**Kick-off: six-axis robot arm for die spraying**

Die-casting foundries want a six-axis industrial robot arm, on its own pedestal and with a spray head, to coat and blow off open dies. They run the machines themselves and pay for every repair. A failed motor must therefore be exchanged at the machine, without lifting the arm off its foot or taking the wrist off.

**Ratings**
- Payload: 12 kg. Reach: 1,420 mm from the first axis to the wrist centre.
- Speeds, first to sixth axis: 230, 225, 230, 430, 430 and 630°/s.
- Travel: ±170° on the first axis, ±190° on the fourth, ±270° on the sixth.
- Wrist load: 22, 22 and 9.8 N m on the last three axes.
- Repeatability: ±0.1 mm.

**Site**
- The floor has M16 studs on a 524 mm square. The steelwork must stay within a 650 mm square, cables excepted.
- The arm's foot must stand 300 to 400 mm above the floor, clear of the wash gutter.
- The arm without pedestal and head must weigh under 150 kg, for the foundry's hoist.
- The air is at 0 to 45 °C and carries a water-based release emulsion. Hoses must not catch on the die.
- Air and release agent arrive at 6 bar in 8 mm hoses. The control cabinet is a separate project.
- Customers' other tools fit ISO 9409-1-63-4-M6, so ours must too.

**Business**
We plan 2,000 a year, at a works cost of 15,000 dollars without the cabinet. We have our own machining, gear cutting and assembly. Suppliers cover forging, extrusion, plastics, composites, sheet metal, all common casting processes, heat treatment and coatings.

The designer's answer:

**What the load does to the shoulder**

The worst static case is the arm stretched level. With 12 kg at the flange and the 3 kg head on top, I estimate 534 N m at J2, to be confirmed by weighing. The wrist figures of 22, 22 and 9.8 N m size the last three axes. Emulsion, heat and constant twisting decide how the hoses run.

**Hoses through the wrist**

Hoses outside the wrist, on a radius of 60 mm, would need 0.75 × 2π × 60 = 280 mm of slack each way for ±270°. That slack would swing between the die halves. I lead four 8 mm hoses through the middle of the flange instead. They bundle to about 19 mm in a 38 mm bore.

The J5 gearing and its bearing then have to sit on one side of the hoses. One crossed roller bearing, 38 × 92 × 10 mm, carries the whole hand.

**Where the wrist motors go**

Motors at the elbow would need two nested drive tubes through J4. Between the 46 mm cable way and the rear seal's 55 mm lip there are 4.5 mm a side, and a liner and a tube already fill them. So the J5 and J6 motors ride in the forearm. At 1.3 kg each they cost J3 about 10 N m: 1.3 × 9.81 × (0.45 + 0.32).

**Links: lengths and metals**

The links give 150 + 600 + √(640² + 200²) = 1,420 mm.

- **Base and turret:** grey iron and ductile iron, both sand cast. J2 doesn't lift them, so their weight costs it no torque.
- **Lower arm:** A356-T6. Iron is 2.7 times as dense and would load a joint that has nothing to spare. Its closed hollow needs a sand core, held through three windows. The waist is 104 × 80 mm with walls of about 8 mm. As a plain box it sees 1,020 N m / 74,000 mm³ = 14 MPa at J2's peak.
- **Forearm:** open on two opposite faces, so steel cores can draw. At 2,000 a year a gravity die pays, and the cost aim rules out milling it from plate.
- **Pedestal:** two bent channels welded between plates, 350 mm high. It needs no pattern, which also serves the cost aim.

**Three heavy joints**

J1 to J3 use bought cycloidal reducers that contain their main bearings, so a worn joint is renewed as a unit. J1 and J3 share one 1 kW motor type, again for cost. I take 80% efficiency and round the ratings down.

| Axis | Motor × ratio × 0.8 | Rated at the joint | Motor speed needed / available |
|---|---|---|---|
| J1 | 2.9 × 115.4 | 265 N m | 4,420 / 5,000 rpm |
| J2 | 8 × 105 | 412 N m, set by the reducer | 3,940 / 4,000 rpm |
| J3 | 2.9 × 106.7 | 245 N m | 4,090 / 5,000 rpm |

J1 lifts no weight, it only accelerates it. At J3 the payload, 0.85 m away when it loads J5 with the full 22 N m, takes 12 × 9.81 × 0.85 = 100 N m, which leaves 145 for the links and the head. They must be weighed against it; if they take more, J3 needs a larger reducer and motor.

J2 is the tight one. Its motor gives 672 N m and its peak is 1,020, but 534 exceeds the reducer's continuous rating. A spring balancer would relieve it, yet adds a wearing part that the foundry must maintain. I leave it out. As drawn, full stretch with full load can only be a short part of a cycle, so before release J2 needs a larger reducer, rated above the weighed load, with a ratio near 105 but not over 4,000 / 37.5 = 106.7. It will be heavier and wider, and turret and lower arm must be fitted to it.

Nine M10 screws hold the lower arm to the J2 carrier. At 38 kN each, friction carries 9 × 38,000 × 0.15 × 0.044 = 2,250 N m. Hardened washers spread the preload over the aluminium, and a dowel backs up the friction.

**Small joints with large ratios**

Two separate reducers on the J5 axis would stack up and widen the wrist. Hypoid rings nest: the J6 ring, 62 mm across, lies inside the 72 mm inner diameter of the J5 ring. Each 350 W motor drives its hypoid through spur gears. J6 goes on through mitre gears and a last spur pair round the hollow flange. I assume 55% efficiency.

| Axis | Ratio | Rated / needed | Motor speed needed / available |
|---|---|---|---|
| J4 | 72 | 25 / 22 N m | 5,160 / 6,000 rpm |
| J5 | 76.7 | 27 / 22 N m | 5,500 / 6,000 rpm |
| J6 | 44.4 | 11 / 9.8 N m, set by the gears | 5,570 / 6,000 rpm, with J5 at full speed |

The gears we cut are 16MnCr5, carburised; the last J6 pair is 42CrMo4 with induction-hardened teeth. Shims set the hypoid backlash. The J6 bearing has an eccentric pilot, and the fitter picks the bolt position in which the last pair runs without play.

**Stops that are cheap to renew**

J1 ends on a 24 mm steel pin. The peak of 795 N m at a radius of 139 mm is 5.7 kN, on a lever of 55 mm. That gives 5,700 × 55 / 1,357 = 230 MPa. A crash bends the pin rather than the castings.

J2 and J3 meet polyurethane blocks. At J2 the peak presses them with about 12 MPa: 1,020 / 0.1005 / (35 × 25). J4, J5 and J6 have no mechanical stop and rely on the controller, whose project must still be asked to monitor their limits.

**Cables that twist, rooms that stay dry**

Wires and two supply hoses rise through the hollow J1, loop at shoulder and elbow, and climb the lower arm, the wires under a sheet-steel cover and the hoses tied on its outside. The wrist's wires and the four head hoses pass J4.

The encoder cables bear 446° a metre. The stretch through J1 is 0.40 m long, so 170 / 0.40 = 425° a metre. Through J4 it is 0.46 m and 190 / 0.46 = 413. Tie brackets and glands fix the ends of both stretches.

The forearm's motor room has a rubber gasket along its seam, a foam one at its end and a potted gland for the wires. Running seals have dust lips, and the tracks on both cable tubes and the flange are hard-chromed.

**The spray head**

A milled aluminium beam carries a distributor and an extruded manifold with two 7 mm galleries. Agent and air enter each of three mixing blocks past a needle valve of their own, and leave through the nozzle under it. Two more nozzles blow air only. The beam sits on an adapter that fits the standard flange.

**Building it and mending it**

The base, J1 reducer and turret are joined first and set on the pedestal. The lower arm and the elbow with its forearm follow. The wrist is shimmed on the bench and dowelled to the forearm. Harness, covers, lubricant and the spray head come last.

The motors of J1 to J4 come out once their covers are off. Those of J5 and J6 leave through the forearm's motor cover: one is drawn back 24 mm, the other 11, and lifted out.

**Check against the brief**

The model doesn't yet have the change I ask for before release: it still has the 412 N m reducer at J2, with the turret and lower arm that fit it.

- **Payload of 12 kg:** met for short stays at full stretch; missed as a continuous load there (534 against 412 N m).
- **Reach:** met, 1,420 mm.
- **Speeds:** met. With a 1.3:1 spur pair at its motor, J6 would need 5,560 rpm, and 1,075 more through the shared gearing when J5 runs at full speed against it. That would leave about 560°/s. The pair therefore has 22 and 24 teeth: (5,560 + 1,075) × 24 / 22 / 1.3 = 5,570 rpm of the motor's 6,000, with 16 N m still available.
- **Travel:** J1, J4 and J6 turn as far as asked; the life of twisted hoses and cables is to be tested.
- **Wrist load:** to be tested, for each axis by itself and for J5 and J6 together. 25, 27 and 11 N m are rated, but the forearm's off-centre weight and the hand's own weight use up most of the margin on J4 and J5. The forearm's motors alone can take 2 × 1.3 × 9.81 × 0.066 = 1.7 of J4's 3 N m; its castings must be added before release. When J6 carries its 9.8 N m, its gearing loads J5 with 9.8 × 17 / 60 = 2.8 N m more. With about 2 N m for the hand itself, J5 then needs 22 + 2.8 + 2 = 26.8 N m, and a 1.3:1 spur pair would give it 25. Its pair therefore has 19 and 27 teeth, which give 0.65 × 54 × 27 / 19 × 0.55 = 27.4 N m and ask 5,500 rpm at full speed. On the same centres 18 and 28 teeth would ask 6,020, more than the motor has. As only 0.6 N m is left over, the hand must be weighed. Still to be shown are the hypoid's strength and an efficiency of at least 26.8 / (0.65 × 54 × 27 / 19) = 54%. An axis whose sum runs over needs a stronger motor, or at J6 stronger gears.
- **Repeatability:** to be tested. The hypoid pinions' flanks are turned and lapped, not ground, and this is where I expect trouble. J5's drawn play of 0.03 mm along its pinion acts on a lever of 26.5 mm, which is already 0.11 mm at the flange, 100 mm out. The play of all axes must be added up, and the pinions ground and shimmed closer if it is too much.
- **Arm mass:** met on estimate as drawn, 130 kg; to be weighed again with the larger J2 reducer and its castings, which must add less than 20 to stay under 150.
- **Site:** met, with a 580 mm floor plate on the 524 mm studs and the arm's foot at 350 mm.
- **Tool flange:** met, ISO 9409-1-63-4-M6, with four M6 on 63 mm round a 40 mm bore.
- **Hoses clear of the die:** to be tested. Between the forearm and the flange they stand in a free loop, which reaches about 150 mm from the forearm's axis when the wrist is bent. If it catches, the wrist needs a hose guide, which isn't in the model yet.
- **6 bar, emulsion and 0 to 45 °C:** to be tested. Servo motors are commonly rated in air of 40 °C, so their torque at 45 °C, and in the forearm's closed room, must be worked out first.
- **Motor exchange:** met by the layout. The arm must be propped first, because the brakes sit in the motors, and grease or oil drained where a gear room is opened. The manual must show how the forearm is slung from the foundry's hoist for J2 and J3, and the hand propped for J4 to J6, in whatever pose the motor failed.
- **2,000 a year:** the castings and moulded covers are chosen for it.
- **Works cost:** not costed; the 15,000 dollars stay open until it is. Shared motors, cast links and the welded pedestal serve it.

design.py (build123d, millimetres) builds the pieces and their assembly, and ends with product, the parts list, where each made piece names the folder of its shop programs. Part 1 of 5:

FILE: design.py
"""Six-axis industrial arm with a hollow wrist (12 kg payload, 1,420 mm reach), on its pedestal, carrying a spray head."""

import math
from bisect import bisect
from functools import cache
from itertools import accumulate
from typing import NamedTuple

from build123d import *


# ---------------------------------------------------------------- shop standards
COARSE = {3: 0.5, 4: 0.7, 5: 0.8, 6: 1, 8: 1.25, 10: 1.5, 12: 1.75, 16: 2}
CLEARANCE = {3: 3.4, 4: 4.5, 5: 5.5, 6: 6.6, 8: 9, 10: 11, 12: 13.5, 16: 18}
HEAD = {3: 5.5, 4: 7, 5: 8.5, 6: 10, 8: 13, 10: 16, 12: 18, 16: 24}  # ISO 4762
SOCKET = {3: 2.5, 4: 3, 5: 4, 6: 5, 8: 6, 10: 8, 12: 10, 16: 14}
DRAFT = 2
LEAD_IN = 0.5
TAP_RUN_OUT = 3  # pitches of drilled hole under a thread
REAM_RUN_OUT = 0.6
PLATE_CORNER = 9
BACKLASH, CLOSE_BACKLASH = 0.03, 0.01  # of the module, taken off each spur gear; the close one where the centre distance is set
FLANK, TIP_CLEARANCE, GROOVE_OVERRUN, END_RELIEF = 30, 0.25, 1.6, 0.006  # hypoid teeth
FLANK_LEAN = math.tan(math.radians(FLANK))
BEND_K = 0.43
SPANS = 16  # of each half of a lofted section
FAR = 1000
SLIP = 0.02  # clearance of a spigot or keyed seat, taken off the shaft
PRESS = 0.01  # k5 seats of inner rings, M7 bores of pressed outer rings; shoulders carry the thrust
DOWEL_PRESS = 0.02
SLOT_TRAVEL = 0.5  # of a dowel along its slot
MILLED_PLAY = 0.2  # of a spigot that is milled
GASKET = 0.4  # oil-proof paper, 0.5 as sold; it is drawn as clamped
SHIM = 0.3  # nominal; the fitter chooses 0.1 to 0.5
CORD, GLAND_DEPTH, GLAND_W, GROOVE_W = 1.5, 1.2, 2, 2.4  # O-rings are squeezed by a fifth
RUBBER = 0.8  # nitrile sheet, 1 as sold; it is drawn as clamped
BELL_R, LINER_PRESS = 5, 0.08  # linings of the cable tubes
BEAD_H, BEAD_L, BEAD_LEAD = 0.4, 3.6, 2.4  # a lining's bead snaps out behind its tube's bore, and holds it when it is cold
COVER_WALL = 3
NOTCH_W = 4.1
OVERTRAVEL = 2  # degrees from the end of a range to its stop

# ---------------------------------------------------------------- axes and pose
PEDESTAL_H = 350
SHOULDER_X, SHOULDER_Z = 150, 450
ARM_L = 600
ELBOW_RISE = 200
FOREARM_L = 640
FLANGE_L = 100
J1, J2, J3, J5, J6 = -55, -24, 39, 75, -38
J2_RANGE, J3_RANGE = (-90, 160), (-180, 80)

BASE = Pos(Z=PEDESTAL_H)
TURRET = BASE * Rot(Z=J1)
ARM = TURRET * Pos(SHOULDER_X, 0, SHOULDER_Z) * Rot(Y=J2)
FORE = ARM * Pos(Z=ARM_L) * Rot(Y=J3) * Pos(Z=ELBOW_RISE)  # elbow housing, forearm and wrist: x runs along J4
TILT = FORE * Pos(FOREARM_L) * Rot(Y=J5)
TOOL = TILT * Pos(FLANGE_L) * Rot(Y=-90) * Rot(Z=J6)

# ---------------------------------------------------------------- modelling aids

X, Y, Z = Vector(1, 0, 0), Vector(0, 1, 0), Vector(0, 0, 1)
UP, DOWN = (Align.CENTER, Align.CENTER, Align.MIN), (Align.CENTER, Align.CENTER, Align.MAX)
CENTRE = ((0, 0),)


def facing(way, x=0, y=0, z=0):
    """A work plane that looks along one of the six main directions."""
    return Plane((x, y, z), Y if way.X else X, way)


def leaning(way, angle, x, y):
    """The same plane, turned about the upright through (x, y)."""
    return Plane(Pos(x, y) * Rot(Z=angle) * facing(way).location)


def seen(way, points):
    """Points given as (y, z), (x, z) or (x, y), in the coordinates of the plane facing that way."""
    flip = way.X - way.Y + way.Z
    return tuple((u, flip * v) for u, v in points)


def polar(r, angle):
    return r * math.cos(math.radians(angle)), r * math.sin(math.radians(angle))


def circle_of(d, count, start=0):
    return tuple(polar(d / 2, start + 360 * k / count) for k in range(count))


def both_sides(points):
    """An outline from its upper half."""
    return (*points, *((u, -v) for u, v in reversed(points) if v))


def square(half):
    return both_sides(((half, half), (-half, half)))


def outline(points, radius=0, plane=Plane.XY, inset=0):
    """A polygon with round corners on a plane; inset draws it that much smaller all round."""
    if sum(a[0] * b[1] - a[1] * b[0] for a, b in zip(points, (*points[1:], points[0]))) < 0:
        points = points[::-1]
    corners = [Vector(p) for p in points]
    normals = [Z.cross(b - a).normalized() for a, b in zip(corners, corners[1:] + corners[:1])]
    corners = [c + (m + n) * (inset / (1 + m.dot(n))) for c, m, n in zip(corners, normals[-1:] + normals, normals)]
    face = Face(Wire.make_polygon(corners))
    return plane * (face.fillet_2d(max(radius - inset, 1), face.vertices()) if radius else face)


def drafted(points, radius, plane, up, down=0, edge=0, inset=0):
    """A prism that tapers both ways from its parting plane, with its far edges rounded."""
    levels = sorted({-down, 0, up})
    with BuildPart() as prism:
        loft([outline(points, radius, plane.offset(h), inset + abs(h) * math.tan(math.radians(DRAFT))) for h in levels], ruled=True)
        if edge:
            faces = prism.faces().sort_by(Axis(plane.origin, plane.z_dir))
            fillet([e for face, far in ((faces[0], down), (faces[-1], up)) if far for e in face.edges()], edge)
    return prism.part.solid()


def boss(plane, d, height):
    """A round boss with draft, standing on a plane."""
    return Solid.make_cone(d / 2, d / 2 - height * math.tan(math.radians(DRAFT)), height, plane)


def barrel(plane, d, height):
    return Solid.make_cylinder(d / 2, height, plane)


def brick(x, y, z):
    return Solid.make_box(x[1] - x[0], y[1] - y[0], z[1] - z[0], Plane((x[0], y[0], z[0])))


class Fine(float):
    """The major diameter of a fine or pipe thread, with its pitch."""

    def __new__(cls, d, pitch=1):
        thread = super().__new__(cls, d)
        thread.pitch = pitch
        return thread


G_EIGHTH = Fine(9.73, 0.907)  # G1/8 pipe thread


def pitch_of(d):
    return d.pitch if isinstance(d, Fine) else COARSE[d]


class Cut(NamedTuple):
    """A machined feature, its mouth on the plane. Kinds: drill, tap, sink (flat bottom), bore, fit (H7), seat (H7 with a lead-in),
    deep (drilled flat, then finished H7 to a square shoulder), ream, groove (for an O-ring of bore d), slot (d wide, round about its two points), and pocket or face, whose points are an outline with corners of diameter d; round clears such an outline and leaves a spigot of diameter d."""
    kind: str
    plane: Plane
    d: float
    depth: float
    points: tuple = CENTRE

    @property
    def mouths(self):
        return [self.plane.from_local_coords(p) for p in self.points]

    def within(self, place):
        """The same feature, seen from a piece that stands at that place."""
        return self._replace(plane=Plane(place.inverse() * self.plane.location))


def tap_drill(d):
    return round(d - pitch_of(d), 1)


def ream_drill(d):
    return round(d - (0.2 if d < 13 else 0.5), 1)


def machine(cuts):
    """Takes the machined features off the part that is being built."""
    for cut in cuts:
        r, depth = cut.d / 2, cut.depth
        if cut.kind == "round":
            extrude(cut.plane * Face(outline(cut.points).outer_wire(), [Wire.make_circle(r)]), depth, -cut.plane.z_dir, mode=Mode.SUBTRACT)
            continue
        if cut.kind == "slot":
            with BuildSketch(cut.plane) as slot:
                SlotCenterPoint((Vector(cut.points[0]) + Vector(cut.points[1])) / 2, cut.points[1], cut.d)
            extrude(slot.sketch, depth, -cut.plane.z_dir, mode=Mode.SUBTRACT)
            continue
        if cut.kind in ("pocket", "face"):
            air = 1 if cut.kind == "face" else 0
            extrude(outline(cut.points, r, cut.plane.offset(air)), depth + air, -cut.plane.z_dir, mode=Mode.SUBTRACT)
            continue
        wall = [(r + LEAD_IN, 0), (r, -LEAD_IN), (r, -depth)] if cut.kind == "seat" else [(r, 0), (r, -depth)]
        if cut.kind in ("tap", "ream"):
            core, deeper = (tap_drill(cut.d), TAP_RUN_OUT * pitch_of(cut.d)) if cut.kind == "tap" else (ream_drill(cut.d), REAM_RUN_OUT)
            wall += [(core / 2, -depth), (core / 2, -depth - deeper)]
        side = r + GROOVE_W if cut.kind == "groove" else 0
        tool = Solid.revolve(outline([(side, 0), *wall, (side, wall[-1][1])], plane=Plane.XZ), 360, Axis.Z)
        with Locations(cut.plane), Locations(*cut.points):
            add(tool, clean=False, mode=Mode.SUBTRACT)


def threads(cuts):
    return [{"male": False, "d": float(c.d), "pitch": pitch_of(c.d), "from": at, "to": at - c.plane.z_dir * c.depth} for c in cuts if c.kind == "tap" for at in c.mouths]


class Bolting(NamedTuple):
    """A set of socket screws: the plane their heads bear on, their places, size and length, and the thickness they clamp."""
    plane: Plane
    points: tuple
    m: float
    length: float
    grip: float
    button: bool = False  # ISO 7380 heads

    def through(self, start=0, end=None):
        return Cut("drill", self.plane.offset(-start), CLEARANCE[self.m], (end or self.grip) - start, self.points)

    def sunk(self, depth, washer=0):
        return Cut("sink", self.plane.offset(depth), HEAD[self.m] + 1, depth + washer, self.points)

    def tapped(self, depth=None):
        return Cut("tap", self.plane.offset(-self.grip), self.m, depth or self.length - self.grip + 2 * pitch_of(self.m), self.points)

    def within(self, place):
        """The same screws, seen from a piece that stands at that place."""
        return self._replace(plane=Plane(place.inverse() * self.plane.location))

    def places(self, frame):
        return [frame * self.plane.location * Pos(*p) for p in self.points]

    def screws(self, *frames):
        return [place * (make_button_screw if self.button else make_screw)(self.m, self.length) for frame in frames for place in self.places(frame)]


class Turned(NamedTuple):
    """A round piece along z from 0: (diameter, length) of each step, outside and inside."""
    outside: tuple
    inside: tuple = ()
    edge: float = 0.4

    @property
    def length(self):
        return sum(length for _, length in self.outside)

    def span(self, step):
        start = sum(length for _, length in self.outside[:step])
        return start, start + self.outside[step][1]

    def line(self, inner=False):
        """(radius, z) along the outside or the bore, every outer corner chamfered."""
        steps, way, z, points = self.inside if inner else self.outside, -1 if inner else 1, 0, []
        for k, (d, length) in enumerate(steps):
            low, high = (self.edge if not 0 <= n < len(steps) else max(min(self.edge, way * (d - steps[n][0]) / 4), 0) for n in (k - 1, k + 1))
            points += [(d / 2 - way * low, z), (d / 2, z + low), (d / 2, z + length - high), (d / 2 - way * high, z + length)]
            z += length
        return list(dict.fromkeys(points)) or [(0, 0), (0, self.length)]

    def section(self):
        return outline(self.line() + self.line(True)[::-1], plane=Plane.XZ)


class Spur(NamedTuple):
    """Involute teeth of 20 degrees from z = start to end, one tooth on +x."""
    module: float
    teeth: int
    start: float
    end: float
    backlash: float = BACKLASH

    @property
    def radius(self):
        return self.module * self.teeth / 2

    @property
    def tip_d(self):
        return self.module * (self.teeth + 2)

    def gap(self):
        """The space between two teeth, about +x."""
        angle = math.radians(20)
        base, root, tip = self.radius * math.cos(angle), self.radius - 1.25 * self.module, self.radius + 1.05 * self.module
        involute = lambda a: math.tan(a) - a
        half = lambda r: math.degrees((math.pi / 2 + self.backlash) / self.teeth - involute(angle) + involute(math.acos(min(base / r, 1))))
        low = max(base, root + 0.1 * self.module)
        left, right = ([polar(r, side * half(r)) for r in (root, low, (low + tip) / 2, tip)] for side in (1, -1))
        with BuildSketch() as gap:
            with BuildLine():
                Polyline(left[1], left[0], right[0], right[1])
                ThreePointArc(*right[1:])
                Polyline(right[3], (tip + 1, 0), left[3])
                ThreePointArc(*left[1:])
            make_face()
        return gap.face()

    def hob(self):
        gap = Pos(Z=self.start) * self.gap()
        extrude([Rot(Z=360 * (k + 0.5) / self.teeth) * gap for k in range(self.teeth)], self.end - self.start, Z, mode=Mode.SUBTRACT)


class Hypoid(NamedTuple):
    """A high-ratio hypoid set. The ring's teeth face +z; the pinion lies above them, comes from -x and is offset along y.
    Both flanks of the ring are generated from the pinion's, so that ratio and play stay the same through a pitch. The pinion's crown keeps the contact at half height,
    the ring's teeth are relieved toward both rims, and their roots are round. The pinion is cylindrical instead of tapered"""
    teeth: int
    starts: int
    inner_d: float
    outer_d: float
    offset: float
    pinion_r: float
    addendum: float
    face: float  # length of the pinion's teeth
    play: float
    crown: float  # how far the pinion's flanks fall away toward tip and foot
    neck_r: float = 2  # fillet at the foot of the pinion's neck

    @property
    def ratio(self):
        return self.teeth / self.starts

    @property
    def reach(self):
        """From the ring's axis to the middle of the mesh, along the pinion."""
        return math.sqrt(((self.inner_d + self.outer_d) / 4) ** 2 - self.offset ** 2)

    @property
    def slope(self):
        """The pinion's lead angle; negative for a left hand."""
        return math.atan(-self.offset / (self.ratio * self.pinion_r - self.reach))

    @property
    def lead(self):
        return round(2 * math.pi * self.pinion_r * math.tan(self.slope), 2)

    @property
    def tip_d(self):
        return 2 * (self.pinion_r + self.addendum)

    @property
    def root_d(self):
        return 2 * (self.pinion_r - self.addendum - TIP_CLEARANCE)

    @property
    def lean(self):
        """Tangent of the pinion's flank angle in a section along its axis, at half height."""
        return FLANK_LEAN / math.cos(self.slope)

    def space(self, height):
        """Width of the pinion's tooth space at a height over its pitch cylinder."""
        return abs(self.lead) / self.starts / 2 + 2 * height * self.lean + 2 * self.crown * (height / self.addendum) ** 2

    def runs(self, overrun, count):
        """Even stations along the pinion, from inside the ring's face to outside it."""
        near, far = (math.sqrt(r * r - self.offset ** 2) for r in (self.inner_d / 2 - overrun, self.outer_d / 2 + overrun))
        return [near + (far - near) * k / (count - 1) for k in range(count)]

    def on_ring(self, point, run):
        """Where a point lies on the ring while a tooth of the pinion stands at that station."""
        return point.rotate(Axis.Z, 360 * (run - self.reach) / (self.lead * self.ratio))

    def generated(self, run, side):
        """A point of the ring's flank at half height. The pinion rolls on the ring like a rack:
        they touch where its normal passes through the rolling line and leans as the ring's flank does."""
        screw, r, turn = self.lead / (2 * math.pi), self.pinion_r, 0
        for _ in range(40):
            touch = Vector(-run, self.offset + r * math.sin(turn))
            across = -(touch.Y + screw * self.ratio) / run
            upward = FLANK_LEAN * math.hypot(1, across)
            lean = math.sqrt(across ** 2 + upward ** 2 - (screw / r) ** 2)
            turn = side * (math.atan2(across, upward) + math.atan2(screw / r, lean))
            r = self.pinion_r + (lean - self.lean) * self.addendum ** 2 / (2 * self.crown)
        tooth = abs(self.lead) / self.starts - self.space(r - self.pinion_r) + self.play
        relief = END_RELIEF * ((4 * touch.length - self.inner_d - self.outer_d) / (self.outer_d - self.inner_d)) ** 4
        outward = Vector(side, side * across).normalized() * (relief - FLANK_LEAN * (self.pinion_r - r * math.cos(turn)))
        return self.on_ring(touch + outward, run + screw * turn + side * tooth / 2)

    def stations(self):
        """Nine planes across one tooth space of the ring, each with the places of its two flanks at half height."""
        flanks = [Edge.make_spline([self.generated(run, side) for run in self.runs(GROOVE_OVERRUN + 1.2, 17)]) for side in (1, -1)]
        found = []
        for run in self.runs(GROOVE_OVERRUN, 9):
            behind, middle, ahead = (self.on_ring(Vector(-at, self.offset), at) for at in (run - 0.1, run, run + 0.1))
            plane = Plane(middle, Z.cross(ahead - behind), ahead - behind)
            found.append((plane, *sorted(plane.to_local_coords(flank.intersect(plane).vertex().center()).X for flank in flanks)))
        return found

    def cut_ring(self, top):
        sections, foot, brim = [], -self.addendum, self.addendum + 0.1
        for plane, left, right in self.stations():
            a, b, c, d = ((at + side * height * FLANK_LEAN, height) for at, side, height in ((left, -1, foot), (left, -1, brim), (right, 1, brim), (right, 1, foot)))
            root = Edge.make_tangent_arc(a, Vector(a) - Vector(b), d)
            sections.append(Pos(Z=top - self.addendum) * (plane * Wire([*Wire.make_polygon((a, b, c, d), close=False).edges(), root])))
        groove = Solid.make_loft(sections)
        with PolarLocations(0, self.teeth):
            add(groove, mode=Mode.SUBTRACT)

    def add_pinion(self, start):
        """The pinion's teeth from z = start; in the middle of their length one tooth points along +x."""
        root, tip, edges = self.root_d / 2, self.tip_d / 2, []
        half = lambda r: 180 / self.starts - 180 * self.space(r - self.pinion_r) / abs(self.lead)
        radii = [root + (tip - root) * k / 8 for k in range(9)]
        for a in range(0, 360, 360 // self.starts):
            edges += [Edge.make_spline([Vector(polar(r, a + side * half(r))) for r in radii]) for side in (-1, 1)]
            edges.append(Edge.make_three_point_arc(*(polar(tip, a + side * half(tip)) for side in (-1, 0, 1))))
            edges.append(Edge.make_three_point_arc(*(polar(root, a + b) for b in (half(root), 180 / self.starts, 360 / self.starts - half(root)))))
        count = math.ceil(2 * self.face / abs(self.lead))
        rise = self.face / count
        twist = 360 * rise / self.lead
        slab = Solid.extrude_linear_with_rotation(Face(Wire(edges)), (0, 0, 0), Z * rise, twist)
        add([Pos(Z=start + k * rise) * Rot(Z=(k - count / 2) * twist) * slab for k in range(count)], clean=False)

    def pinion_place(self, top, length):
        """Where a pinion shaft of that length stands, in the frame of a ring whose tooth tips are at top."""
        return Plane((-self.reach + self.face / 2 - length, self.offset, top - self.addendum + self.pinion_r), -Z, X).location


def meshed(place, teeth, mate, mate_teeth):
    """That place, turned about its axis until its teeth stand in the gaps of the mate."""
    pitches = lambda a, b, n: n * math.atan2(*tuple((a.inverse() * b).position)[1::-1]) / (2 * math.pi)
    way = -1 if Plane(place).z_dir.dot(Plane(mate).z_dir) < -0.5 else 1
    return place * Rot(Z=(pitches(place, mate, teeth) + way * pitches(mate, place, mate_teeth) - 0.5) % 1 * 360 / teeth)


class Sheet(NamedTuple):
    """A sheet piece in the flat; without points, a disc whose radius is corner.
    holes: (diameter, places); windows: outlines; folds: (from, to, angle), outermost first; what lies left of the line folds."""
    thickness: float
    points: tuple
    corner: float
    holes: tuple = ()
    windows: tuple = ()
    folds: tuple = ()

    @property
    def radius(self):
        return math.ceil(1.25 * self.thickness)

    @property
    def setback(self):
        """From the line of a square fold to the outside of its flange."""
        return self.radius + self.thickness - math.pi / 4 * (self.radius + BEND_K * self.thickness)

    def flat(self):
        with BuildSketch() as flat:
            add(outline(self.points, self.corner) if self.points else Face(Wire.make_circle(self.corner)))
            for d, places in self.holes:
                with Locations(*places):
                    Circle(d / 2, mode=Mode.SUBTRACT)
            for window in self.windows:
                add(outline(window, 1), mode=Mode.SUBTRACT)
        return flat.face()

    def formed(self, cuts=()):
        with BuildPart() as sheet:
            extrude(self.flat(), self.thickness, Z)
            for a, b, angle in self.folds:
                line = Vector(b) - Vector(a)
                frame = Plane(a, line, Z)
                allowance = math.radians(abs(angle)) * (self.radius + BEND_K * self.thickness)
                hinge = Axis((0, -allowance / 2, self.thickness + self.radius if angle > 0 else -self.radius), X * angle)
                zone = brick((0, line.length), (-allowance / 2, allowance / 2), (0, self.thickness))
                beyond = frame.location.inverse() * sheet.part & brick((-FAR, FAR), (allowance / 2, FAR), (-FAR, FAR))
                flange = min(beyond.solids(), key=zone.distance_to)
                bend = Solid.revolve(zone.faces().sort_by(Axis.Y)[0], abs(angle), hinge)
                add([frame * zone, frame * flange], mode=Mode.SUBTRACT)
                add([frame * bend, frame * (Pos(Y=-allowance) * flange).rotate(hinge, abs(angle))])
            machine(cuts)
        return sheet.part


def oblong(u, v):
    return (u[0], v[0]), (u[1], v[0]), (u[1], v[1]), (u[0], v[1])


def swung(points, angle):
    return tuple(tuple(Vector(point).rotate(Axis.Z, angle))[:2] for point in points)


def zero_notch(plane, reach, angle, depth):
    """A radial slot. At an axis's zero it lines up with one on the next link, and a 4 mm gauge blade goes into both"""
    return Cut("pocket", plane, NOTCH_W - 0.02, depth, swung(oblong(reach, (-NOTCH_W / 2, NOTCH_W / 2)), angle))


def tie_slots(u, v, angle=0, span=16):
    """The two slots of a cable tie round a bundle that runs at that angle."""
    return tuple(tuple(tuple((Pos(u, v) * Rot(Z=angle) * Pos(a, b + side * span / 2)).position)[:2] for a, b in oblong((-4, 4), (-1.75, 1.75))) for side in (1, -1))


def section(x, y0, y1, z0, z1, n, mid, slope):
    """The outline across X at x: y0 to y1 wide at height mid, z0 to z1 high; n (above, below) says how square it is. Both halves lean in from mid."""
    y, half, edges = (y0 + y1) / 2, (y1 - y0) / 2, []
    for high, power in zip((z1 - mid, z0 - mid), n):
        lean = min(slope * abs(high), 0.6 * half)
        turns = [k * math.pi / 400 for k in range(401)]
        rise = [abs(math.sin(t)) ** (2 / power) if 0 < k < 400 else 0 for k, t in enumerate(turns)]
        fine = [Vector(x, y + (half - lean * r) * math.copysign(abs(math.cos(t)) ** (2 / power), math.cos(t)), mid + high * r) for t, r in zip(turns, rise)]
        run = [0, *accumulate((b - a).length for a, b in zip(fine, fine[1:]))]
        spots = [(bisect(run, s := run[-1] * k / SPANS) - 1, s) for k in range(1, SPANS)]
        points = [fine[0], *(fine[i] + (fine[i + 1] - fine[i]) * ((s - run[i]) / (run[i + 1] - run[i])) for i, s in spots), fine[-1]]
        ways = [Vector(0, -lean, way * high).normalized() * (run[-1] / SPANS) for way in (1, -1)]
        edges.append(Edge.make_spline(points, ways, parameters=list(range(SPANS + 1)), scale=False))
    return Wire(edges)


def rounded(row, depth, how):
    """Rows that close an end over depth: as a barrel about "y", or "flat" with an edge of that radius."""
    x, y0, y1, z0, z1, n, mid = row
    rows = []
    for f in (0.12, 0.2, 0.3, 0.4, 0.5, 0.6, 0.7, 0.8, 0.87, 0.93, 0.97, 0.99, 1):
        scale, edge = (f, 0) if how == "y" else (1, abs(depth) * (1 - f))
        rows.append((x + depth * (1 - math.sqrt(1 - f * f)), y0 + edge, y1 - edge, mid + (z0 - mid) * scale + edge, mid + (z1 - mid) * scale - edge, n, mid))
    return rows


def even(rows):
    """Rows at even steps, on curves that pass through the given ones and never overshoot them."""
    flat = [(*r[:5], *r[5], r[6]) for r in rows]
    steps = [math.hypot(b[0] - a[0], max(abs(v - u) for u, v in zip(a[1:5], b[1:5]))) for a, b in zip(flat, flat[1:])]
    rates = [[(v - u) / h for u, v in zip(a, b)] for a, b, h in zip(flat, flat[1:], steps)]
    slopes = [rates[0], *([2 * p * q / (p + q) if p * q > 0 else 0 for p, q in zip(a, b)] for a, b in zip(rates, rates[1:])), rates[-1]]
    out, count = [], min(max(round(sum(steps) / 15), 12), 40)
    for i in range(count):
        s, k = i * sum(steps) / (count - 1), 0
        while k < len(steps) - 1 and s > steps[k]:
            s, k = s - steps[k], k + 1
        t, h = s / steps[k], steps[k]
        r = [(1 + 2 * t) * (1 - t) ** 2 * a + t * (1 - t) ** 2 * h * p + t * t * (3 - 2 * t) * b + t * t * (t - 1) * h * q for a, b, p, q in zip(flat[k], flat[k + 1], slopes[k], slopes[k + 1])]
        out.append((*r[:5], (r[5], r[6]), r[7]))
    return out


def body(rows, n, mid, at, start=None, end=None):
    """A smooth solid along the X of the plane at, through rows (x, y0, y1, z0, z1), with draft both ways from the parting at height mid."""
    rows = [(*row, n, mid) for row in rows]
    rows = (rounded(rows[0], *start) if start else rows[:1]) + rows[1:-1] + (rounded(rows[-1], -end[0], end[1])[::-1] if end else rows[-1:])
    return Solid.make_loft([at * section(*row, math.tan(math.radians(DRAFT))) for row in even(rows)])


SIDEWAYS = Plane((0, 0, 0), X, Y)  # rows (x, -z, z, y0, y1): a casting that parts across y


# ---------------------------------------------------------------- standard parts

def hex_socket(z, across, depth):
    extrude(outline(circle_of(across / math.cos(math.pi / 6), 6), plane=Plane.XY.offset(z)), depth, -Z, mode=Mode.SUBTRACT)


def hexagon(z, across, height):
    extrude(outline(circle_of(across / math.cos(math.pi / 6), 6), plane=Plane.XY.offset(z)), height, Z)


def turned(shape, cuts=(), teeth=None, key=None):
    """A turned piece with its holes, its spur teeth and the keyway of its bore."""
    with BuildPart() as piece:
        revolve(shape.section(), Axis.Z)
        machine(cuts)
        if teeth:
            teeth.hob()
        if key:
            add(brick((0, key.hub), (-key.width / 2, key.width / 2), (0, shape.length)), mode=Mode.SUBTRACT)
    return piece.part


def bead(shape):
    """(radius, z) over the bead at a lining's far end: catch, crest and lead-in."""
    r, end = shape.outside[-1][0] / 2, shape.length
    return [(r, end - BEAD_L), (r + BEAD_H, end - BEAD_L + BEAD_H), (r + BEAD_H, end - BEAD_LEAD), (r - shape.edge, end)]


def liner(shape):
    """The plastic lining of a cable tube, with a bell mouth in its flange and a bead at its far end."""
    with BuildPart() as piece:
        revolve(outline([*shape.line()[:-2], *bead(shape), *shape.line(True)[:1:-1], (shape.inside[0][0] / 2, 0)], plane=Plane.XZ), Axis.Z)
        fillet(piece.edges().filter_by(GeomType.CIRCLE).group_by(Axis.Z)[0].sort_by(SortBy.RADIUS)[0], BELL_R)
    return piece.part


@cache
def make_screw(m, length):
    with BuildPart() as screw:
        revolve(Pos(Z=-length) * Turned(((m, length), (HEAD[m], m)), edge=m / 20).section(), Axis.Z)
        hex_socket(m, SOCKET[m], 0.55 * m)
    return screw.part


@cache
def make_button_screw(m, length):
    rim, height = 0.95 * m, 0.55 * m
    with BuildPart() as screw:
        with BuildSketch(Plane.XZ):
            with BuildLine():
                side = Polyline((0.4 * m, height), (0, height), (0, -length), (m / 2, -length), (m / 2, 0), (rim, 0), (rim, 0.15 * height))
                RadiusArc(side @ 0, side @ 1, 1.2 * m)
            make_face()
        revolve(axis=Axis.Z)
        hex_socket(height, 0.625 * m, 0.6 * height)
    return screw.part


class Key(NamedTuple):
    """DIN 6885: shaft diameter, width and height of the key, and the hub's keyway from the axis."""
    shaft: float
    width: float
    hub: float

    @property
    def floor(self):
        return self.shaft / 2 - 0.6 * self.width


KEY_9, KEY_10, KEY_14, KEY_22 = Key(9, 3, 5.9), Key(10, 3, 6.4), Key(14, 5, 9.3), Key(22, 6, 13.8)
KEY_L = 10
NUT_M, NUT_H, NUT_D = Fine(8, 0.75), 5.3, 16
STUD_L, KEY_SEAT_L = 9, 14


def key_seat(z, key=KEY_9):
    """The keyway of a gear seat, on +x."""
    return Cut("pocket", facing(X, key.shaft / 2 + PRESS, 0, z), key.width - 0.02, key.shaft / 2 + PRESS - key.floor, oblong((-key.width / 2, key.width / 2), (-KEY_L / 2, KEY_L / 2)))


def make_key():
    with BuildPart() as key:
        with BuildSketch(facing(X)):
            SlotOverall(KEY_L, KEY_9.width, rotation=90)
        extrude(amount=KEY_9.width)
    return key.part


def make_nut(m, across, height, collar=0):
    """A hexagon nut; the collar holds a locking ring."""
    with BuildPart() as nut:
        hexagon(0, across, height - collar)
        if collar:
            add(Solid.make_cone(0.47 * across, 0.4 * across, collar, Plane.XY.offset(height - collar)))
        Hole(m / 2)
    return nut.part


def make_gear_nut():
    """Slotted shaft nut with a locking ring."""
    with BuildPart() as nut:
        revolve(Turned(((NUT_D, NUT_H),), ((NUT_M, NUT_H),)).section(), Axis.Z)
        with PolarLocations(NUT_D / 2, 4):
            Box(3, 3, NUT_H, align=UP, mode=Mode.SUBTRACT)
    return nut.part


class Ring(NamedTuple):
    """Bore, outside diameter and width of a bearing, seal or washer."""
    bore: float
    od: float
    width: float

    def __str__(self):
        return f"{self.bore} x {self.od} x {self.width}"


@cache
def make_washer(size):
    return turned(Turned(((size.od, size.width),), ((size.bore, size.width),), 0))


WASHERS = {5: Ring(5.3, 10, 1), 6: Ring(6.4, 12, 1.6)}  # ISO 7089
SEAL_WASHERS = {5: Ring(5.7, 9, 1)}
LOAD_WASHERS = {10: Ring(10.5, 20, 3)}  # hardened


def on_washers(screws):
    t = WASHERS[screws.m].width
    return screws._replace(plane=screws.plane.offset(t), grip=screws.grip + t)


def washers(screws, frame, sizes=WASHERS):
    return [place * Pos(Z=-sizes[screws.m].width) * make_washer(sizes[screws.m]) for place in screws.places(frame)]


def raceway(pitch_r, z, size):
    """Where the two rings of a bearing part, round its rolling elements."""
    return [(pitch_r - size / 2, z - size), (pitch_r + size / 2, z), (pitch_r - size / 2, z + size)]


@cache
def make_bearing_ring(size, inner):
    race = raceway((size.bore + size.od) / 4 + (0.5 if inner else 0.53), size.width / 2, (size.od - size.bore) / 8)
    rim = size.bore / 2 if inner else size.od / 2
    with BuildPart() as ring:
        revolve(outline([(rim, 0), (race[0][0], 0), *race, (race[0][0], size.width), (rim, size.width)], plane=Plane.XZ), Axis.Z)
    return ring.part


def make_main_ring(size, neck, inner, cuts):
    """A ring of a bolted crossed roller bearing. The inner ring (neck: diameter, from, to) is the longer one and carries the seal's lip."""
    d, low, high = neck if inner else (neck[0] + 0.06, 0, size.width)
    rim = size.bore / 2 if inner else size.od / 2
    with BuildPart() as ring:
        revolve(outline([(rim, low), (d / 2, low), *raceway(d / 2 + 1.5, size.width / 2, 3), (d / 2, high), (rim, high)], plane=Plane.XZ), Axis.Z)
        machine(cuts)
    return ring.part


def make_seal(size):
    """Rotary shaft seal with a dust lip, as fitted; its open side faces +z."""
    lip = [(0.9, 0), (1, 0.1), (1, 1), (0.76, 1), (0.72, 0.28), (0.36, 0.28), (0.42, 0.9), (0.2, 0.95), (0, 0.76), (0, 0.66), (0.2, 0.28), (0, 0.08), (0, 0)]
    with BuildPart() as seal:
        revolve(outline([((size.bore + a * (size.od - size.bore)) / 2, b * size.width) for a, b in lip], plane=Plane.XZ), Axis.Z)
    return seal.part


def make_sealing_cap(size):
    """Rubber-coated cap that shuts a bore; its open side faces +z."""
    with BuildPart() as cap:
        revolve(Turned(((size.od, size.width),)).section(), Axis.Z)
        add(barrel(facing(Z, z=1.5), size.bore, size.width), mode=Mode.SUBTRACT)
    return cap.part


def make_wave_spring(size, sheet=0.3, squeeze=0.1):
    """Bearing preload spring with three waves, between faces that stand its width apart."""
    rise = (size.width - sheet) / 2
    wave = lambda d: Edge.make_spline([Vector(*polar(d / 2, a), rise + (rise + squeeze) * math.cos(math.radians(3 * a))) for a in range(0, 360, 15)], periodic=True)
    with BuildPart() as spring:
        add(Solid.extrude(Face.make_surface_from_curves(wave(size.bore), wave(size.od)), Z * sheet))
    return spring.part


def make_dowel(d, length):
    return turned(Turned(((d, length),), edge=0.3))


def dowel_slot(plane, d, depth, pivot, point):
    """The seat of a dowel that only clocks a piece. It points at the pilot or dowel that locates the piece, so their distance needn't match"""
    half = (Vector(point) - Vector(pivot)).normalized() * SLOT_TRAVEL / 2
    return Cut("slot", plane, d + SLIP, depth, tuple(tuple(Vector(point) + half * side)[:2] for side in (-1, 1)))


PLUG_M, PLUG_L = Fine(10, 1), 8  # DIN 906


def plug_hole(plane, points=CENTRE):
    return Cut("tap", plane, PLUG_M, PLUG_L + 3, points)


def grease_way(plug, depth, d=6):
    """A plug's thread and the passage behind it."""
    return plug, plug._replace(kind="drill", d=d, depth=depth)


def make_plug(m, length):
    with BuildPart() as plug:
        Cylinder(m / 2, length, align=DOWN)
        hex_socket(0, min(round(m / 2), 10), length / 2)
    return plug.part


EYE_D = 10  # thread, major diameter
EYE_PITCH = 1.5  # thread pitch
EYE_L = 17  # thread length below the collar
EYE_COLLAR = 25  # collar diameter
EYE_E = 8  # collar height
EYE_OUTER = 45  # ring, outer diameter
EYE_INNER = 25  # ring, inner diameter
EYE_H = 45  # from the seat to the ring's top


def make_eye_bolt():
    wire = (EYE_OUTER - EYE_INNER) / 2
    middle = EYE_H - EYE_OUTER / 2
    with BuildPart() as bolt:
        Cylinder(EYE_D / 2, EYE_L, align=(Align.CENTER, Align.CENTER, Align.MAX))
        chamfer(bolt.faces().sort_by(Axis.Z)[0].edges(), EYE_PITCH * 0.6)
        # the collar rises as a cone into the ring
        Cylinder(EYE_COLLAR / 2, 0.45 * EYE_E, align=(Align.CENTER, Align.CENTER, Align.MIN))
        with Locations((0, 0, 0.45 * EYE_E)):
            Cone(0.49 * EYE_COLLAR, 0.28 * wire, 0.55 * EYE_E, align=(Align.CENTER, Align.CENTER, Align.MIN))
        with Locations(Location((0, 0, middle), (90, 0, 0))):
            Torus(EYE_OUTER / 2 - wire / 2, wire / 2)
    return bolt.part


TAPER_BORE = 15  # bore
TAPER_OD = 35  # outside diameter
TAPER_T = 11.75  # width in all, back to back
TAPER_B = 11  # width of the inner ring
TAPER_CW = 10  # width of the outer ring
TAPER_RI = 0.6  # inner ring: corner radius at the back, smallest
TAPER_RO = 0.6  # outer ring: corner radius at the back, smallest
TAPER_ROLLER = 4.7  # roller diameter, middle
TAPER_N = 14  # rollers
TAPER_ANGLE = 13.134  # outer raceway from the axis
TAPER_LEAN = 11.067  # roller axis from the shaft's axis
TAPER_APEX = -57.987  # height where the cones meet
TAPER_S = 65.118  # from there to the roller's middle


def make_taper_outer_ring():
    slope = math.tan(math.radians(TAPER_ANGLE))
    with BuildPart() as ring:
        Cylinder(TAPER_OD / 2, TAPER_CW, align=(Align.CENTER, Align.CENTER, Align.MIN))
        fillet(ring.edges().filter_by(GeomType.CIRCLE).sort_by(Axis.Z)[0], TAPER_RO)
        Cone(0.04 - TAPER_APEX * slope, 0.04 + (TAPER_CW - TAPER_APEX) * slope, TAPER_CW, align=(Align.CENTER, Align.CENTER, Align.MIN), mode=Mode.SUBTRACT)
    return ring.part


def make_taper_inner_ring():
    half = math.radians(TAPER_ANGLE - TAPER_LEAN)  # the roller's own taper
    slope = math.tan(math.radians(TAPER_LEAN) - half)
    long = 0.68 * TAPER_B
    low, high = TAPER_T - 0.87 * TAPER_B, TAPER_T - 0.19 * TAPER_B  # the raceway lies between two ribs
    r_low, r_high = (low - TAPER_APEX) * slope + 0.05, (high - TAPER_APEX) * slope + 0.05
    cage = (TAPER_BORE + TAPER_OD) / 4 + 0.2 * TAPER_ROLLER
    flare = 0.41 * TAPER_B * math.tan(math.radians(TAPER_LEAN))
    with BuildPart() as ring:
        with Locations((0, 0, (low + high) / 2)):
            Cone(cage - flare, cage + flare, 0.82 * TAPER_B)
            Cone(cage - flare - 0.12 * TAPER_ROLLER, cage + flare - 0.12 * TAPER_ROLLER, 0.82 * TAPER_B, mode=Mode.SUBTRACT)
        with Locations(*[Rot(0, 0, 360 * k / TAPER_N) * Pos(0, 0, TAPER_APEX) * Rot(0, TAPER_LEAN, 0) * Pos(0, 0, TAPER_S) for k in range(TAPER_N)]):
            Cone((TAPER_S - long / 2) * math.tan(half), (TAPER_S + long / 2) * math.tan(half), long)
        with BuildSketch(Plane.XZ):
            Polygon((TAPER_BORE / 2, TAPER_T - TAPER_B), (r_low + 0.12 * TAPER_ROLLER, TAPER_T - TAPER_B), (r_low + 0.12 * TAPER_ROLLER, low), (r_low, low), (r_high, high),
                    (r_high + 0.35 * TAPER_ROLLER, high), (r_high + 0.35 * TAPER_ROLLER, TAPER_T), (TAPER_BORE / 2, TAPER_T), align=None)
        revolve(axis=Axis.Z)
        fillet(ring.edges().filter_by(GeomType.CIRCLE).group_by(Axis.Z)[-1].sort_by(SortBy.RADIUS)[0], TAPER_RI)
    return ring.part


def sealed_seat(plane, d, depth):
    """The seat of a spigot, with the recess of its O-ring."""
    return Cut("bore", plane, d + 2 * GLAND_W, GLAND_DEPTH), Cut("seat", plane.offset(-GLAND_DEPTH), d, depth - GLAND_DEPTH)


def make_o_ring(bore):
    with BuildPart() as ring:
        Torus((bore + CORD) / 2, CORD / 2)
    return ring.part


def in_gland(gland):
    return gland.plane.offset(-GLAND_DEPTH / 2).location


FITTING_H, FITTING_THREAD = 21, 6


def port(plane, points=CENTRE):
    return Cut("tap", plane, G_EIGHTH, FITTING_THREAD + 1.5, points)


@cache
def make_fitting(shut=False):
    """Push-in fitting, G1/8 to 8 mm hose."""
    with BuildPart() as fitting:
        revolve(Pos(Z=-FITTING_THREAD) * Turned(((G_EIGHTH, FITTING_THREAD), (13.8, 18), (11, 1.5), (14, 1.5)), ((6, 9), (8, 18)), 0).section(), Axis.Z)
        hexagon(0, 14, 3)
        if not shut:
            Hole(3)
    return fitting.part


class Gland(NamedTuple):
    """A cable gland, IP68: its thread, its size across flats, its height, and the bundles that it seals, each (diameter, place along y).
    The holes for a pair of hoses are drawn as one"""
    m: Fine
    across: float
    height: float
    holes: tuple
    thread: float = 6


M20, M25, M50 = Fine(20, 1.5), Fine(25, 1.5), Fine(50, 1.5)  # EN 60423


def make_gland(size):
    with BuildPart() as gland:
        revolve(Pos(Z=-size.thread) * Turned(((size.m, size.thread), (size.across - 2, size.height)), edge=1.5).section(), Axis.Z)
        hexagon(0, size.across, 4)
        hexagon(8, size.across, size.height - 12)
        for d, y in size.holes:
            with Locations((0, y)):
                Hole(d / 2)
        if len(size.holes) > 1:  # the body is hollow up to its seal
            add(barrel(facing(-Z, z=size.height / 2), size.m - 8, size.height), mode=Mode.SUBTRACT)
    return gland.part


def add_round_socket(mouth, d):
    """The socket of a sealed round plug."""
    with Locations(mouth):
        Cylinder(d / 2, 12, align=DOWN)
        Cylinder(d / 2 - 1.5, 2, align=DOWN, mode=Mode.SUBTRACT)


def add_socket(mouth, across, along):
    """The socket of a keyed plug."""
    with Locations(mouth):
        Box(across, along, 10, align=DOWN)
        Box(across - 3, along - 3, 2, align=DOWN, mode=Mode.SUBTRACT)


def spot_face(hole, d, depth):
    return hole._replace(kind="sink", plane=hole.plane.offset(depth), d=d, depth=depth)


class Stop(NamedTuple):
    """A cast lug of the lower arm with a polyurethane block on each side. The plane is the blocks' seat, its origin on the axis and its x along the lug.
    half: of the lug's thickness; reach: where the blocks begin and end; thick, high: of a block. Their screws only keep them in place."""
    plane: Plane
    half: float
    reach: tuple
    thick: float
    high: float

    @property
    def size(self):
        return self.reach[1] - self.reach[0], self.thick, self.high

    @property
    def screws(self):
        grip = self.high - 8
        return Bolting(self.plane.offset(grip), both_sides(((sum(self.reach) / 2, self.half + self.thick / 2),)), 6, 5 * round(grip / 5) + 10, grip)

    @property
    def cuts(self):
        seats = [oblong((self.reach[0] - 32, self.reach[1] + 34), (side * self.half, side * (self.half + self.thick + 24))) for side in (1, -1)]
        return [*[Cut("face", self.plane.offset(self.high), 17, self.high, seat) for seat in seats], self.screws.tapped()]

    def face(self, frame, side, behind=0):
        """(x, z) of both ends of a block's striking face, with the arm at that frame."""
        ends = [(frame * self.plane.location * Pos(r, side * (self.half + self.thick + behind))).position for r in self.reach]
        return [(round(end.X), round(end.Z)) for end in ends]


def make_buffer(stop):
    screw = stop.screws._replace(points=CENTRE).within(stop.plane.location)
    with BuildPart() as buffer:
        Box(*stop.size, align=UP)
        fillet(buffer.edges().filter_by(Axis.Z), 2)
        machine([screw.sunk(stop.high - screw.grip), screw.through()])
    return buffer.part

# ---------------------------------------------------------------- servo motors and reducers

class Servo(NamedTuple):
    """An AC servo motor with shaft seal, brake and absolute encoder: flange on z = 0, shaft along +z."""
    frame: float
    length: float
    spigot: tuple
    circle: float
    m: float
    flange: float
    key: Key
    shoulder: float
    seat: float  # length of the hub that it takes
    end_m: float
    plugs: tuple  # kind and size of the power and the encoder plug
    socket_angle: float = 0  # where its sealed sockets look; without, compact ones are sunk into one corner and look along y

    @property
    def parts(self):
        """z of the stator's, the brake's and the encoder's rear face."""
        return -round(0.6 * self.length), -round(0.8 * self.length), -self.length

    @property
    def small(self):
        return self.frame < 80

    @property
    def sockets(self):
        """Mouths of the power and the encoder socket."""
        levels = [(a + b) / 2 for a, b in zip(self.parts, self.parts[1:])]
        if not self.socket_angle:
            return [facing(Y, -0.3 * self.frame, self.frame / 3, z) for z in levels]
        return [Plane(Rot(Z=self.socket_angle) * facing(X, self.frame / 2 - 1.5, 0, z).location) for z in levels]

    def add_socket(self, k):
        mouth, size = self.sockets[k], self.plugs[k][1]
        if self.socket_angle:
            add_round_socket(mouth, size)
        else:
            with Locations(mouth):
                Box(size, self.length, self.frame, align=UP, mode=Mode.SUBTRACT)
            add_socket(mouth, size, 10.5)

    @property
    def fixing(self):
        return Cut("drill", Plane.XY, CLEARANCE[self.m], self.flange, circle_of(self.circle, 4, 45))

    @property
    def end_hole(self):
        return Cut("tap", facing(Z, z=self.shoulder + self.seat - 0.5), self.end_m, 3 * self.end_m)

    def bolting(self, place):
        """The screws through the flange; a small motor sits on a gasket."""
        return Bolting(Plane(place * facing(-Z, z=-self.flange).location), self.fixing.points, self.m, {5: 12, 6: 20, 8: 25}[self.m], self.flange + GASKET * self.small)

    def octagon(self, z, less=0):
        half = self.frame / 2 - less
        return outline(both_sides(((half, 0.42 * half), (0.42 * half, half), (-0.42 * half, half), (-half, 0.42 * half))), 3, Plane.XY.offset(z))


SEALED_PLUGS = (("M12 power 6", 16), ("M12 8", 13))  # IP67
LARGE = Servo(130, 166, (110, 5), 145, 8, 12, KEY_22, 6, 34, 6, (("M17 7", 19), SEALED_PLUGS[1]), 225)
MEDIUM = Servo(90, 146, (80, 4), 100, 6, 9, KEY_14, 12, 29, 5, SEALED_PLUGS, 180)
SMALL = Servo(60, 88, (50, 3), 70, 5, 6, KEY_9, 4, 16, 4, (("Mini-Fit 2x3", 17), ("Micro-Fit 2x4", 17)))  # in the forearm's sealed room
J4_SERVO = SMALL._replace(length=94, shoulder=12, plugs=SEALED_PLUGS, socket_angle=122)
MOTOR_GASKET = Sheet(GASKET, square(SMALL.frame / 2 + 0.6), 5, ((SMALL.spigot[0] + 0.5, CENTRE), (CLEARANCE[SMALL.m], SMALL.fixing.points)))


def make_motor_gasket():
    return MOTOR_GASKET.formed()


@cache
def make_stator(motor):
    with BuildPart() as stator:
        extrude(outline(square(motor.frame / 2), motor.m), -motor.flange)
        extrude(motor.octagon(0, 0.5), motor.parts[0])
        Cylinder(motor.spigot[0] / 2 - SLIP / 2, motor.spigot[1], align=UP)
        Hole(motor.key.shaft / 2 + 1.53)
        machine([motor.fixing])
        with Locations((0, 0, -motor.flange)):
            Cylinder(0.27 * motor.frame + 0.5, -motor.parts[0] - 2 * motor.flange, align=DOWN, mode=Mode.SUBTRACT)
    return stator.part


@cache
def make_rotor(motor):
    key = motor.key
    with BuildPart() as rotor:
        add(barrel(facing(-Z, z=motor.shoulder), key.shaft + 3, motor.shoulder - motor.parts[1] + 4))
        add(barrel(facing(-Z, z=-motor.flange - 0.1), 0.54 * motor.frame, -motor.parts[0] - 2 * motor.flange - 0.2))  # magnets
        add(barrel(facing(-Z, z=motor.parts[0] - 3.2), 0.66 * motor.frame, 2.6))  # brake disc
        add(barrel(facing(Z, z=motor.shoulder), key.shaft - SLIP, motor.seat - 0.5))
        add(brick((key.floor, key.floor + key.width), (-key.width / 2, key.width / 2), (motor.shoulder + 2, motor.shoulder + motor.seat - 3)))
        machine([motor.end_hole])
    return rotor.part


@cache
def make_brake(motor):
    with BuildPart() as brake:
        extrude(motor.octagon(motor.parts[0], 3), motor.parts[1] - motor.parts[0])
        motor.add_socket(0)
        Hole(motor.key.shaft / 2 + 2)
        add(barrel(facing(-Z, z=motor.parts[0] - 3), 0.68 * motor.frame, 3), mode=Mode.SUBTRACT)
    return brake.part


@cache
def make_encoder(motor):
    with BuildPart() as encoder:
        extrude(motor.octagon(motor.parts[1], 3.5), motor.parts[2] - motor.parts[1])
        chamfer(encoder.faces().sort_by(Axis.Z)[0].edges(), 2)
        add(barrel(facing(-Z, z=motor.parts[1]), 0.4 * motor.frame, 6), mode=Mode.SUBTRACT)
        motor.add_socket(1)
    return encoder.part


class Reducer(NamedTuple):
    """A two-stage cycloidal reducer with its main bearings and output seal: the carrier's face on z = 0; the case's body, flange and spigot follow."""
    carrier_d: float
    length: float
    case_from: float
    case: tuple

    @property
    def flange(self):
        return [self.case_from + z for z in Turned(self.case).span(len(self.case) - 2)]

    @property
    def spigot(self):
        return self.case[-1]


J1_REDUCER = Reducer(176, 62, 10, ((222, 34), (190, 10)))
J2_REDUCER = Reducer(110, 64, 10, ((132, 16), (159, 15), (130, 23)))
J3_REDUCER = Reducer(94, 64, 9, ((112, 23), (133, 12), (110, 20)))


def make_reducer_case(unit, cuts):
    with BuildPart() as case:
        revolve(Pos(Z=unit.case_from) * Turned((*unit.case[:-1], (unit.spigot[0] - SLIP, unit.spigot[1])), edge=0.6).section(), Axis.Z)
        Hole(unit.carrier_d / 2 + 0.03)
        add(barrel(facing(Z, z=unit.flange[0] + 1.95), unit.carrier_d + 8.1, 6.1), mode=Mode.SUBTRACT)
        machine(cuts)
    return case.part


def make_reducer_carrier(unit, cuts):
    with BuildPart() as carrier:
        revolve(Turned(((unit.carrier_d - SLIP, unit.length),), edge=0.6).section(), Axis.Z)
        add(barrel(facing(Z, z=unit.flange[0] + 2), unit.carrier_d + 8, 6))
        machine(cuts)
    return carrier.part


def make_input_gear(motor, sleeve_d, teeth):
    """The reducer's input gear, in the frame of its motor."""
    key = motor.key
    with BuildPart() as gear:
        revolve(Pos(Z=motor.shoulder) * Turned(((sleeve_d, motor.seat + 4), (teeth.tip_d, teeth.end - motor.shoulder - motor.seat - 4))).section(), Axis.Z)
        teeth.hob()
        Hole(CLEARANCE[motor.end_m] / 2, teeth.end)
        add(barrel(Plane.XY, key.shaft, motor.shoulder + motor.seat), mode=Mode.SUBTRACT)
        add(brick((0, key.hub), (-key.width / 2, key.width / 2), (0, motor.shoulder + motor.seat)), mode=Mode.SUBTRACT)
    return gear.part


# ---------------------------------------------------------------- pedestal

FOOT, FOOT_H, FOOT_PITCH = 283, 20, 246
FOOT_SCREWS = Bolting(facing(Z, z=FOOT_H - 2), square(FOOT_PITCH / 2), 16, 35, FOOT_H - 2)
PEDESTAL_W, PEDESTAL_TOP, PEDESTAL_WALL = 500, 19.05, 4.76
PEDESTAL_FOOT = Sheet(9.53, square(290), 20, ((18, square(262)),), (square(205),))
COLUMN_H = PEDESTAL_H - PEDESTAL_TOP - PEDESTAL_FOOT.thickness
COLUMN_HALF = 243  # outside of the column, which is welded from two channels
HATCH_Z, HATCH_W, HATCH_H = 170, 410, 270
HATCH_POINTS = tuple((x, HATCH_Z + z) for x in (-165, -55, 55, 165) for z in (-118, 118))
HATCH = Sheet(2.66, oblong((-HATCH_W / 2, HATCH_W / 2), (HATCH_Z - HATCH_H / 2, HATCH_Z + HATCH_H / 2)), 8, ((CLEARANCE[10], HATCH_POINTS),))
HATCH_SCREWS = Bolting(facing(Z, z=PEDESTAL_WALL + HATCH.thickness), HATCH_POINTS, 10, 16, HATCH.thickness + PEDESTAL_WALL)
WELD_NUT = (10, 17, 8)  # DIN 929: thread, across flats, height
COLUMN_PLACES = [Rot(Z=a) * facing(-Y, 0, PEDESTAL_WALL - COLUMN_HALF, PEDESTAL_FOOT.thickness).location for a in (0, 180)]


def column_sheet():
    radius = Sheet(PEDESTAL_WALL, (), 0).radius
    straight, allowance = COLUMN_HALF - PEDESTAL_WALL - radius, math.pi / 2 * (radius + BEND_K * PEDESTAL_WALL)
    line, end = straight + allowance / 2, 2 * straight + allowance
    return Sheet(PEDESTAL_WALL, oblong((-end, end), (0, COLUMN_H)), 0, HATCH.holes, (oblong((-170, 170), (HATCH_Z - 98, HATCH_Z + 98)),),
                 (((line, COLUMN_H), (line, 0), -90), ((-line, 0), (-line, COLUMN_H), -90)))


COLUMN = column_sheet()
BLOCK = (76, 50, 50)
BLOCK_PLACE = Pos(55, -180) * Rot(Z=18)
BLOCK_SCREWS = Bolting(Plane(BLOCK_PLACE).offset(BLOCK[2] - 5), ((0, 0), (-25, -15)), 5, 55, BLOCK[2] - 5)
BLOCK_CUTS = [cut.within(BLOCK_PLACE) for cut in (BLOCK_SCREWS.sunk(5), BLOCK_SCREWS.through())]
DRAIN = Cut("drill", facing(Z), 12, PEDESTAL_TOP)  # of the base
PEDESTAL_TOP_CUTS = [FOOT_SCREWS.tapped(PEDESTAL_TOP), BLOCK_SCREWS.tapped(), DRAIN]
PEDESTAL_PLATE = Sheet(PEDESTAL_TOP, square(PEDESTAL_W / 2), 10)


def make_pedestal_top():
    with BuildPart() as top:
        extrude(PEDESTAL_PLATE.flat(), PEDESTAL_TOP, -Z)
        machine(PEDESTAL_TOP_CUTS)
    return top.part


def make_pedestal_column():
    return COLUMN.formed()


def make_pedestal_foot():
    return PEDESTAL_FOOT.formed()


def make_pedestal_hatch():
    return HATCH.formed()


def make_foot_block():
    with BuildPart() as block:
        Box(*BLOCK, align=UP)
        machine(BLOCK_CUTS)
    return block.part


# ---------------------------------------------------------------- base and J1

STOCK = 3  # on the faces of sand castings that are machined
BASE_H, BASE_CEILING = 222, 192
BASE_OUTSIDE = ((0, -STOCK), (139.4, -STOCK), (133, 205), (130, 216), (121, BASE_H + STOCK), (0, BASE_H + STOCK))  # (radius, z)
BASE_INSIDE = ((0, -STOCK), (122, -STOCK), (122, 14), (129, 30), (124, 175), (107, BASE_CEILING), (46, BASE_CEILING), (46, BASE_H + STOCK), (0, BASE_H + STOCK))
FOOT_SIDE = ((FOOT / 2, -FOOT / 2), (FOOT / 2, -70), (126, -50), (126, 50), (FOOT / 2, 70))
FOOT_OUTLINE = [point for angle in (0, 90, 180, 270) for point in swung(FOOT_SIDE, angle)]
STOP_BOSS, STOP_BOSS_Z = oblong((100, 164), (-32, 32)), (50, 190)
STOP_BOSS_UNDER = Plane((164, 0, 110), z_dir=(-2, 0, 1))
PANEL_X, PANEL_Z, PANEL_WALL = -105, 112, 12
PANEL = facing(-X, PANEL_X, 0, PANEL_Z)
# J1 is stopped by a ductile pin, which takes a crash by bending and is then renewed. The turret's lug meets it 1.5 degrees past each end of the range
STOP_R, STOP_D, STOP_DEPTH, STOP_FREE = 139, 24, 55, 40
STOP_PIN = Turned(((STOP_D + 2 * DOWEL_PRESS, STOP_DEPTH + STOP_FREE), (STOP_D + 1, 24)), edge=1)
J1_STOP = Cut("ream", facing(Z, STOP_R, 0, STOP_BOSS_Z[1]), STOP_D, STOP_DEPTH)

# The hollow reducer's carrier stands on the base, and its case turns with the turret
J1_UNIT = Pos(Z=214)
J1_FLANGE = J1_UNIT.position.Z + J1_REDUCER.flange[1]
J1_CARRIER_SCREWS = Bolting(facing(-Z, z=BASE_CEILING + 2), circle_of(130, 9), 10, 35, 20)
J1_CASE_SCREWS = Bolting(facing(-Z, z=J1_FLANGE - 25), circle_of(204, 8, 22.5), 8, 40, 25)
J1_TUBE = Turned(((96, 5), (66 - SLIP, 6), (60, 107)), ((52, 118),), 1)
J1_TUBE_PLACE = J1_UNIT * Pos(Z=-5)
J1_WAY = 48  # the cables' way through J1
J1_LINER = Turned(((64, BELL_R), (J1_TUBE.inside[0][0] + LINER_PRESS, J1_TUBE.length + 3)), ((J1_WAY, BELL_R + J1_TUBE.length + 3),), 0.5)
J1_TUBE_SCREWS = Bolting(facing(-Z), circle_of(82, 4, 45), 5, 12, 5)
J1_TUBE_CUTS = [J1_TUBE_SCREWS.through()]
J1_TUBE_SEAT = sealed_seat(facing(-Z), 66, J1_REDUCER.length)
# The bores of the three cranks are open to the grease: each has an O-ring, and the rear one leads to the outlet
J1_CRANKS = Cut("groove", Plane(J1_UNIT), 26, GLAND_DEPTH, circle_of(136, 3, 60))
J1_OUTLET = plug_hole(facing(-X, PANEL_X, 0, 203))
J1_CARRIER_CUTS = [*J1_TUBE_SEAT, Cut("bore", facing(Z, z=J1_REDUCER.length), 84.06, 14.1), Cut("bore", facing(-Z), 22, J1_REDUCER.length, J1_CRANKS.points),
                   J1_CARRIER_SCREWS.within(J1_UNIT).tapped(), J1_TUBE_SCREWS.within(Pos(Z=5)).tapped()]
J1_CASE_CUTS = [J1_CASE_SCREWS.within(J1_UNIT).through(), J1_CASE_SCREWS.within(J1_UNIT).sunk(9)]
# The centre gear's bearing is pressed onto the reducer's input on the bench; its outer ring slides into the turret, up to a shoulder
J1_BEARING, J1_SEAL = Ring(70, 90, 10), Ring(60, 75, 8)
J1_SUN = Turned(((84, 20), (116, 8), (74 - SLIP, 16), (J1_BEARING.bore + PRESS, J1_BEARING.width)), ((62, 54),))
J1_SUN_PLACE = J1_UNIT * Pos(Z=J1_REDUCER.length - 14)
J1_GEAR_PLACE = J1_SUN_PLACE * Pos(Z=J1_SUN.span(2)[0])
J1_GEAR_TEETH, J1_PINION_TEETH = Spur(2, 78, 0, 12), Spur(2, 22, 15, MEDIUM.seat)
J1_GEAR = Turned(((J1_GEAR_TEETH.tip_d, 12),), ((74, 6), (130, 6)))
J1_GEAR_SCREWS = Bolting(facing(Z, z=6), circle_of(102, 6), 5, 12, 6)
J1_GEAR_CUTS = [J1_GEAR_SCREWS.through()]
J1_SUN_CUTS = [J1_GEAR_SCREWS.within(Pos(Z=-J1_SUN.span(2)[0])).tapped(8)]
J1_PINION = Turned(((28, 15), (J1_PINION_TEETH.tip_d, 14)), ((KEY_14.shaft, MEDIUM.seat),))
J1_BEARING_Z = J1_SUN_PLACE.position.Z + J1_SUN.span(3)[0]
J1_SEAL_Z = J1_BEARING_Z + J1_BEARING.width
WASHER_5, WASHER_4 = Ring(5.3, 20, 1.2), Ring(4.3, 12, 1)

# Connector plate, in the coordinates of PANEL (u along y, v downward). It lies on a gasket, and the socket and the battery box on a second one
HOOD_U, HOOD_W, HOOD_L, SOCKET_H, HOOD_H = -38, 43, 93, 26, 70
BATTERY_U, BATTERY_V, BATTERY = 28, 17, (58, 58, 62)
SOCKET_FLANGE, BATTERY_FLANGE = (HOOD_W, HOOD_L + 21), (BATTERY[0] + 8, BATTERY[1] + 26)
BATTERY_SOCKET = facing(-Z, BATTERY_U, BATTERY_V - 15, -BATTERY[2] - 5)
PLATE_T, BRACKET_T = 6.35, 3.42
PLATE_BACK = PANEL.offset(RUBBER)
PLATE_FACE = PLATE_BACK.offset(PLATE_T)
UNIT_FACE = PLATE_FACE.offset(RUBBER)
PLATE_SCREWS = Bolting(PLATE_FACE, both_sides(((62, 70), (-62, 70))), 5, 16, PLATE_T + RUBBER)
SOCKET_SCREWS = Bolting(UNIT_FACE.offset(4), both_sides(((HOOD_U + 16, 52), (HOOD_U - 16, 52))), 4, 10, 4 + RUBBER)
BATTERY_SCREWS = Bolting(UNIT_FACE.offset(5), ((BATTERY_U, BATTERY_V - 36), (BATTERY_U, BATTERY_V + 36)), 4, 10, 5 + RUBBER)
EARTH_SCREW = on_washers(Bolting(PLATE_FACE.offset(1), ((-44, 68),), 5, 8, 1))
HOSE_PAIR = 16.6
HOSE_GLAND = Gland(M25, 29, 24, ((HOSE_PAIR, 0),))  # both hoses pass it unbroken, so the base holds no joint
HOSE_ENTRY = Cut("tap", PLATE_FACE, M25, PLATE_T, ((28, -46),))
# A slotted bracket on the plate's back holds the harness on the J1 axis, and carries the earth bar
ANCHOR_Z = 51
BASE_BRACKET_PLACE = facing(-Y, 0, BRACKET_T / 2, ANCHOR_Z).location
BASE_BRACKET_SCREWS = Bolting(facing(X, PLATE_BACK.origin.X + BRACKET_T, 0, ANCHOR_Z - 2), ((17, 0), (39, 0)), 5, 10, BRACKET_T)
EARTH_BAR, EARTH_WAYS, EARTH_PITCH = (74, 8, 8), 8, 7
EARTH_BAR_PLACE = BASE_BRACKET_PLACE * Pos(-53, 0, BRACKET_T)
EARTH_BAR_SCREWS = Bolting(Plane(EARTH_BAR_PLACE).offset(EARTH_BAR[2]), circle_of(65, 2), 3, 12, EARTH_BAR[2])
CONNECTOR_PLATE = Sheet(PLATE_T, oblong((-70, 70), (-78, 78)), 6, (),
                        (oblong((HOOD_U - 18, HOOD_U + 18), (-43, 43)), oblong((BATTERY_U - 29.5, BATTERY_U + 29.5), (BATTERY_V - 29.5, BATTERY_V + 29.5))))
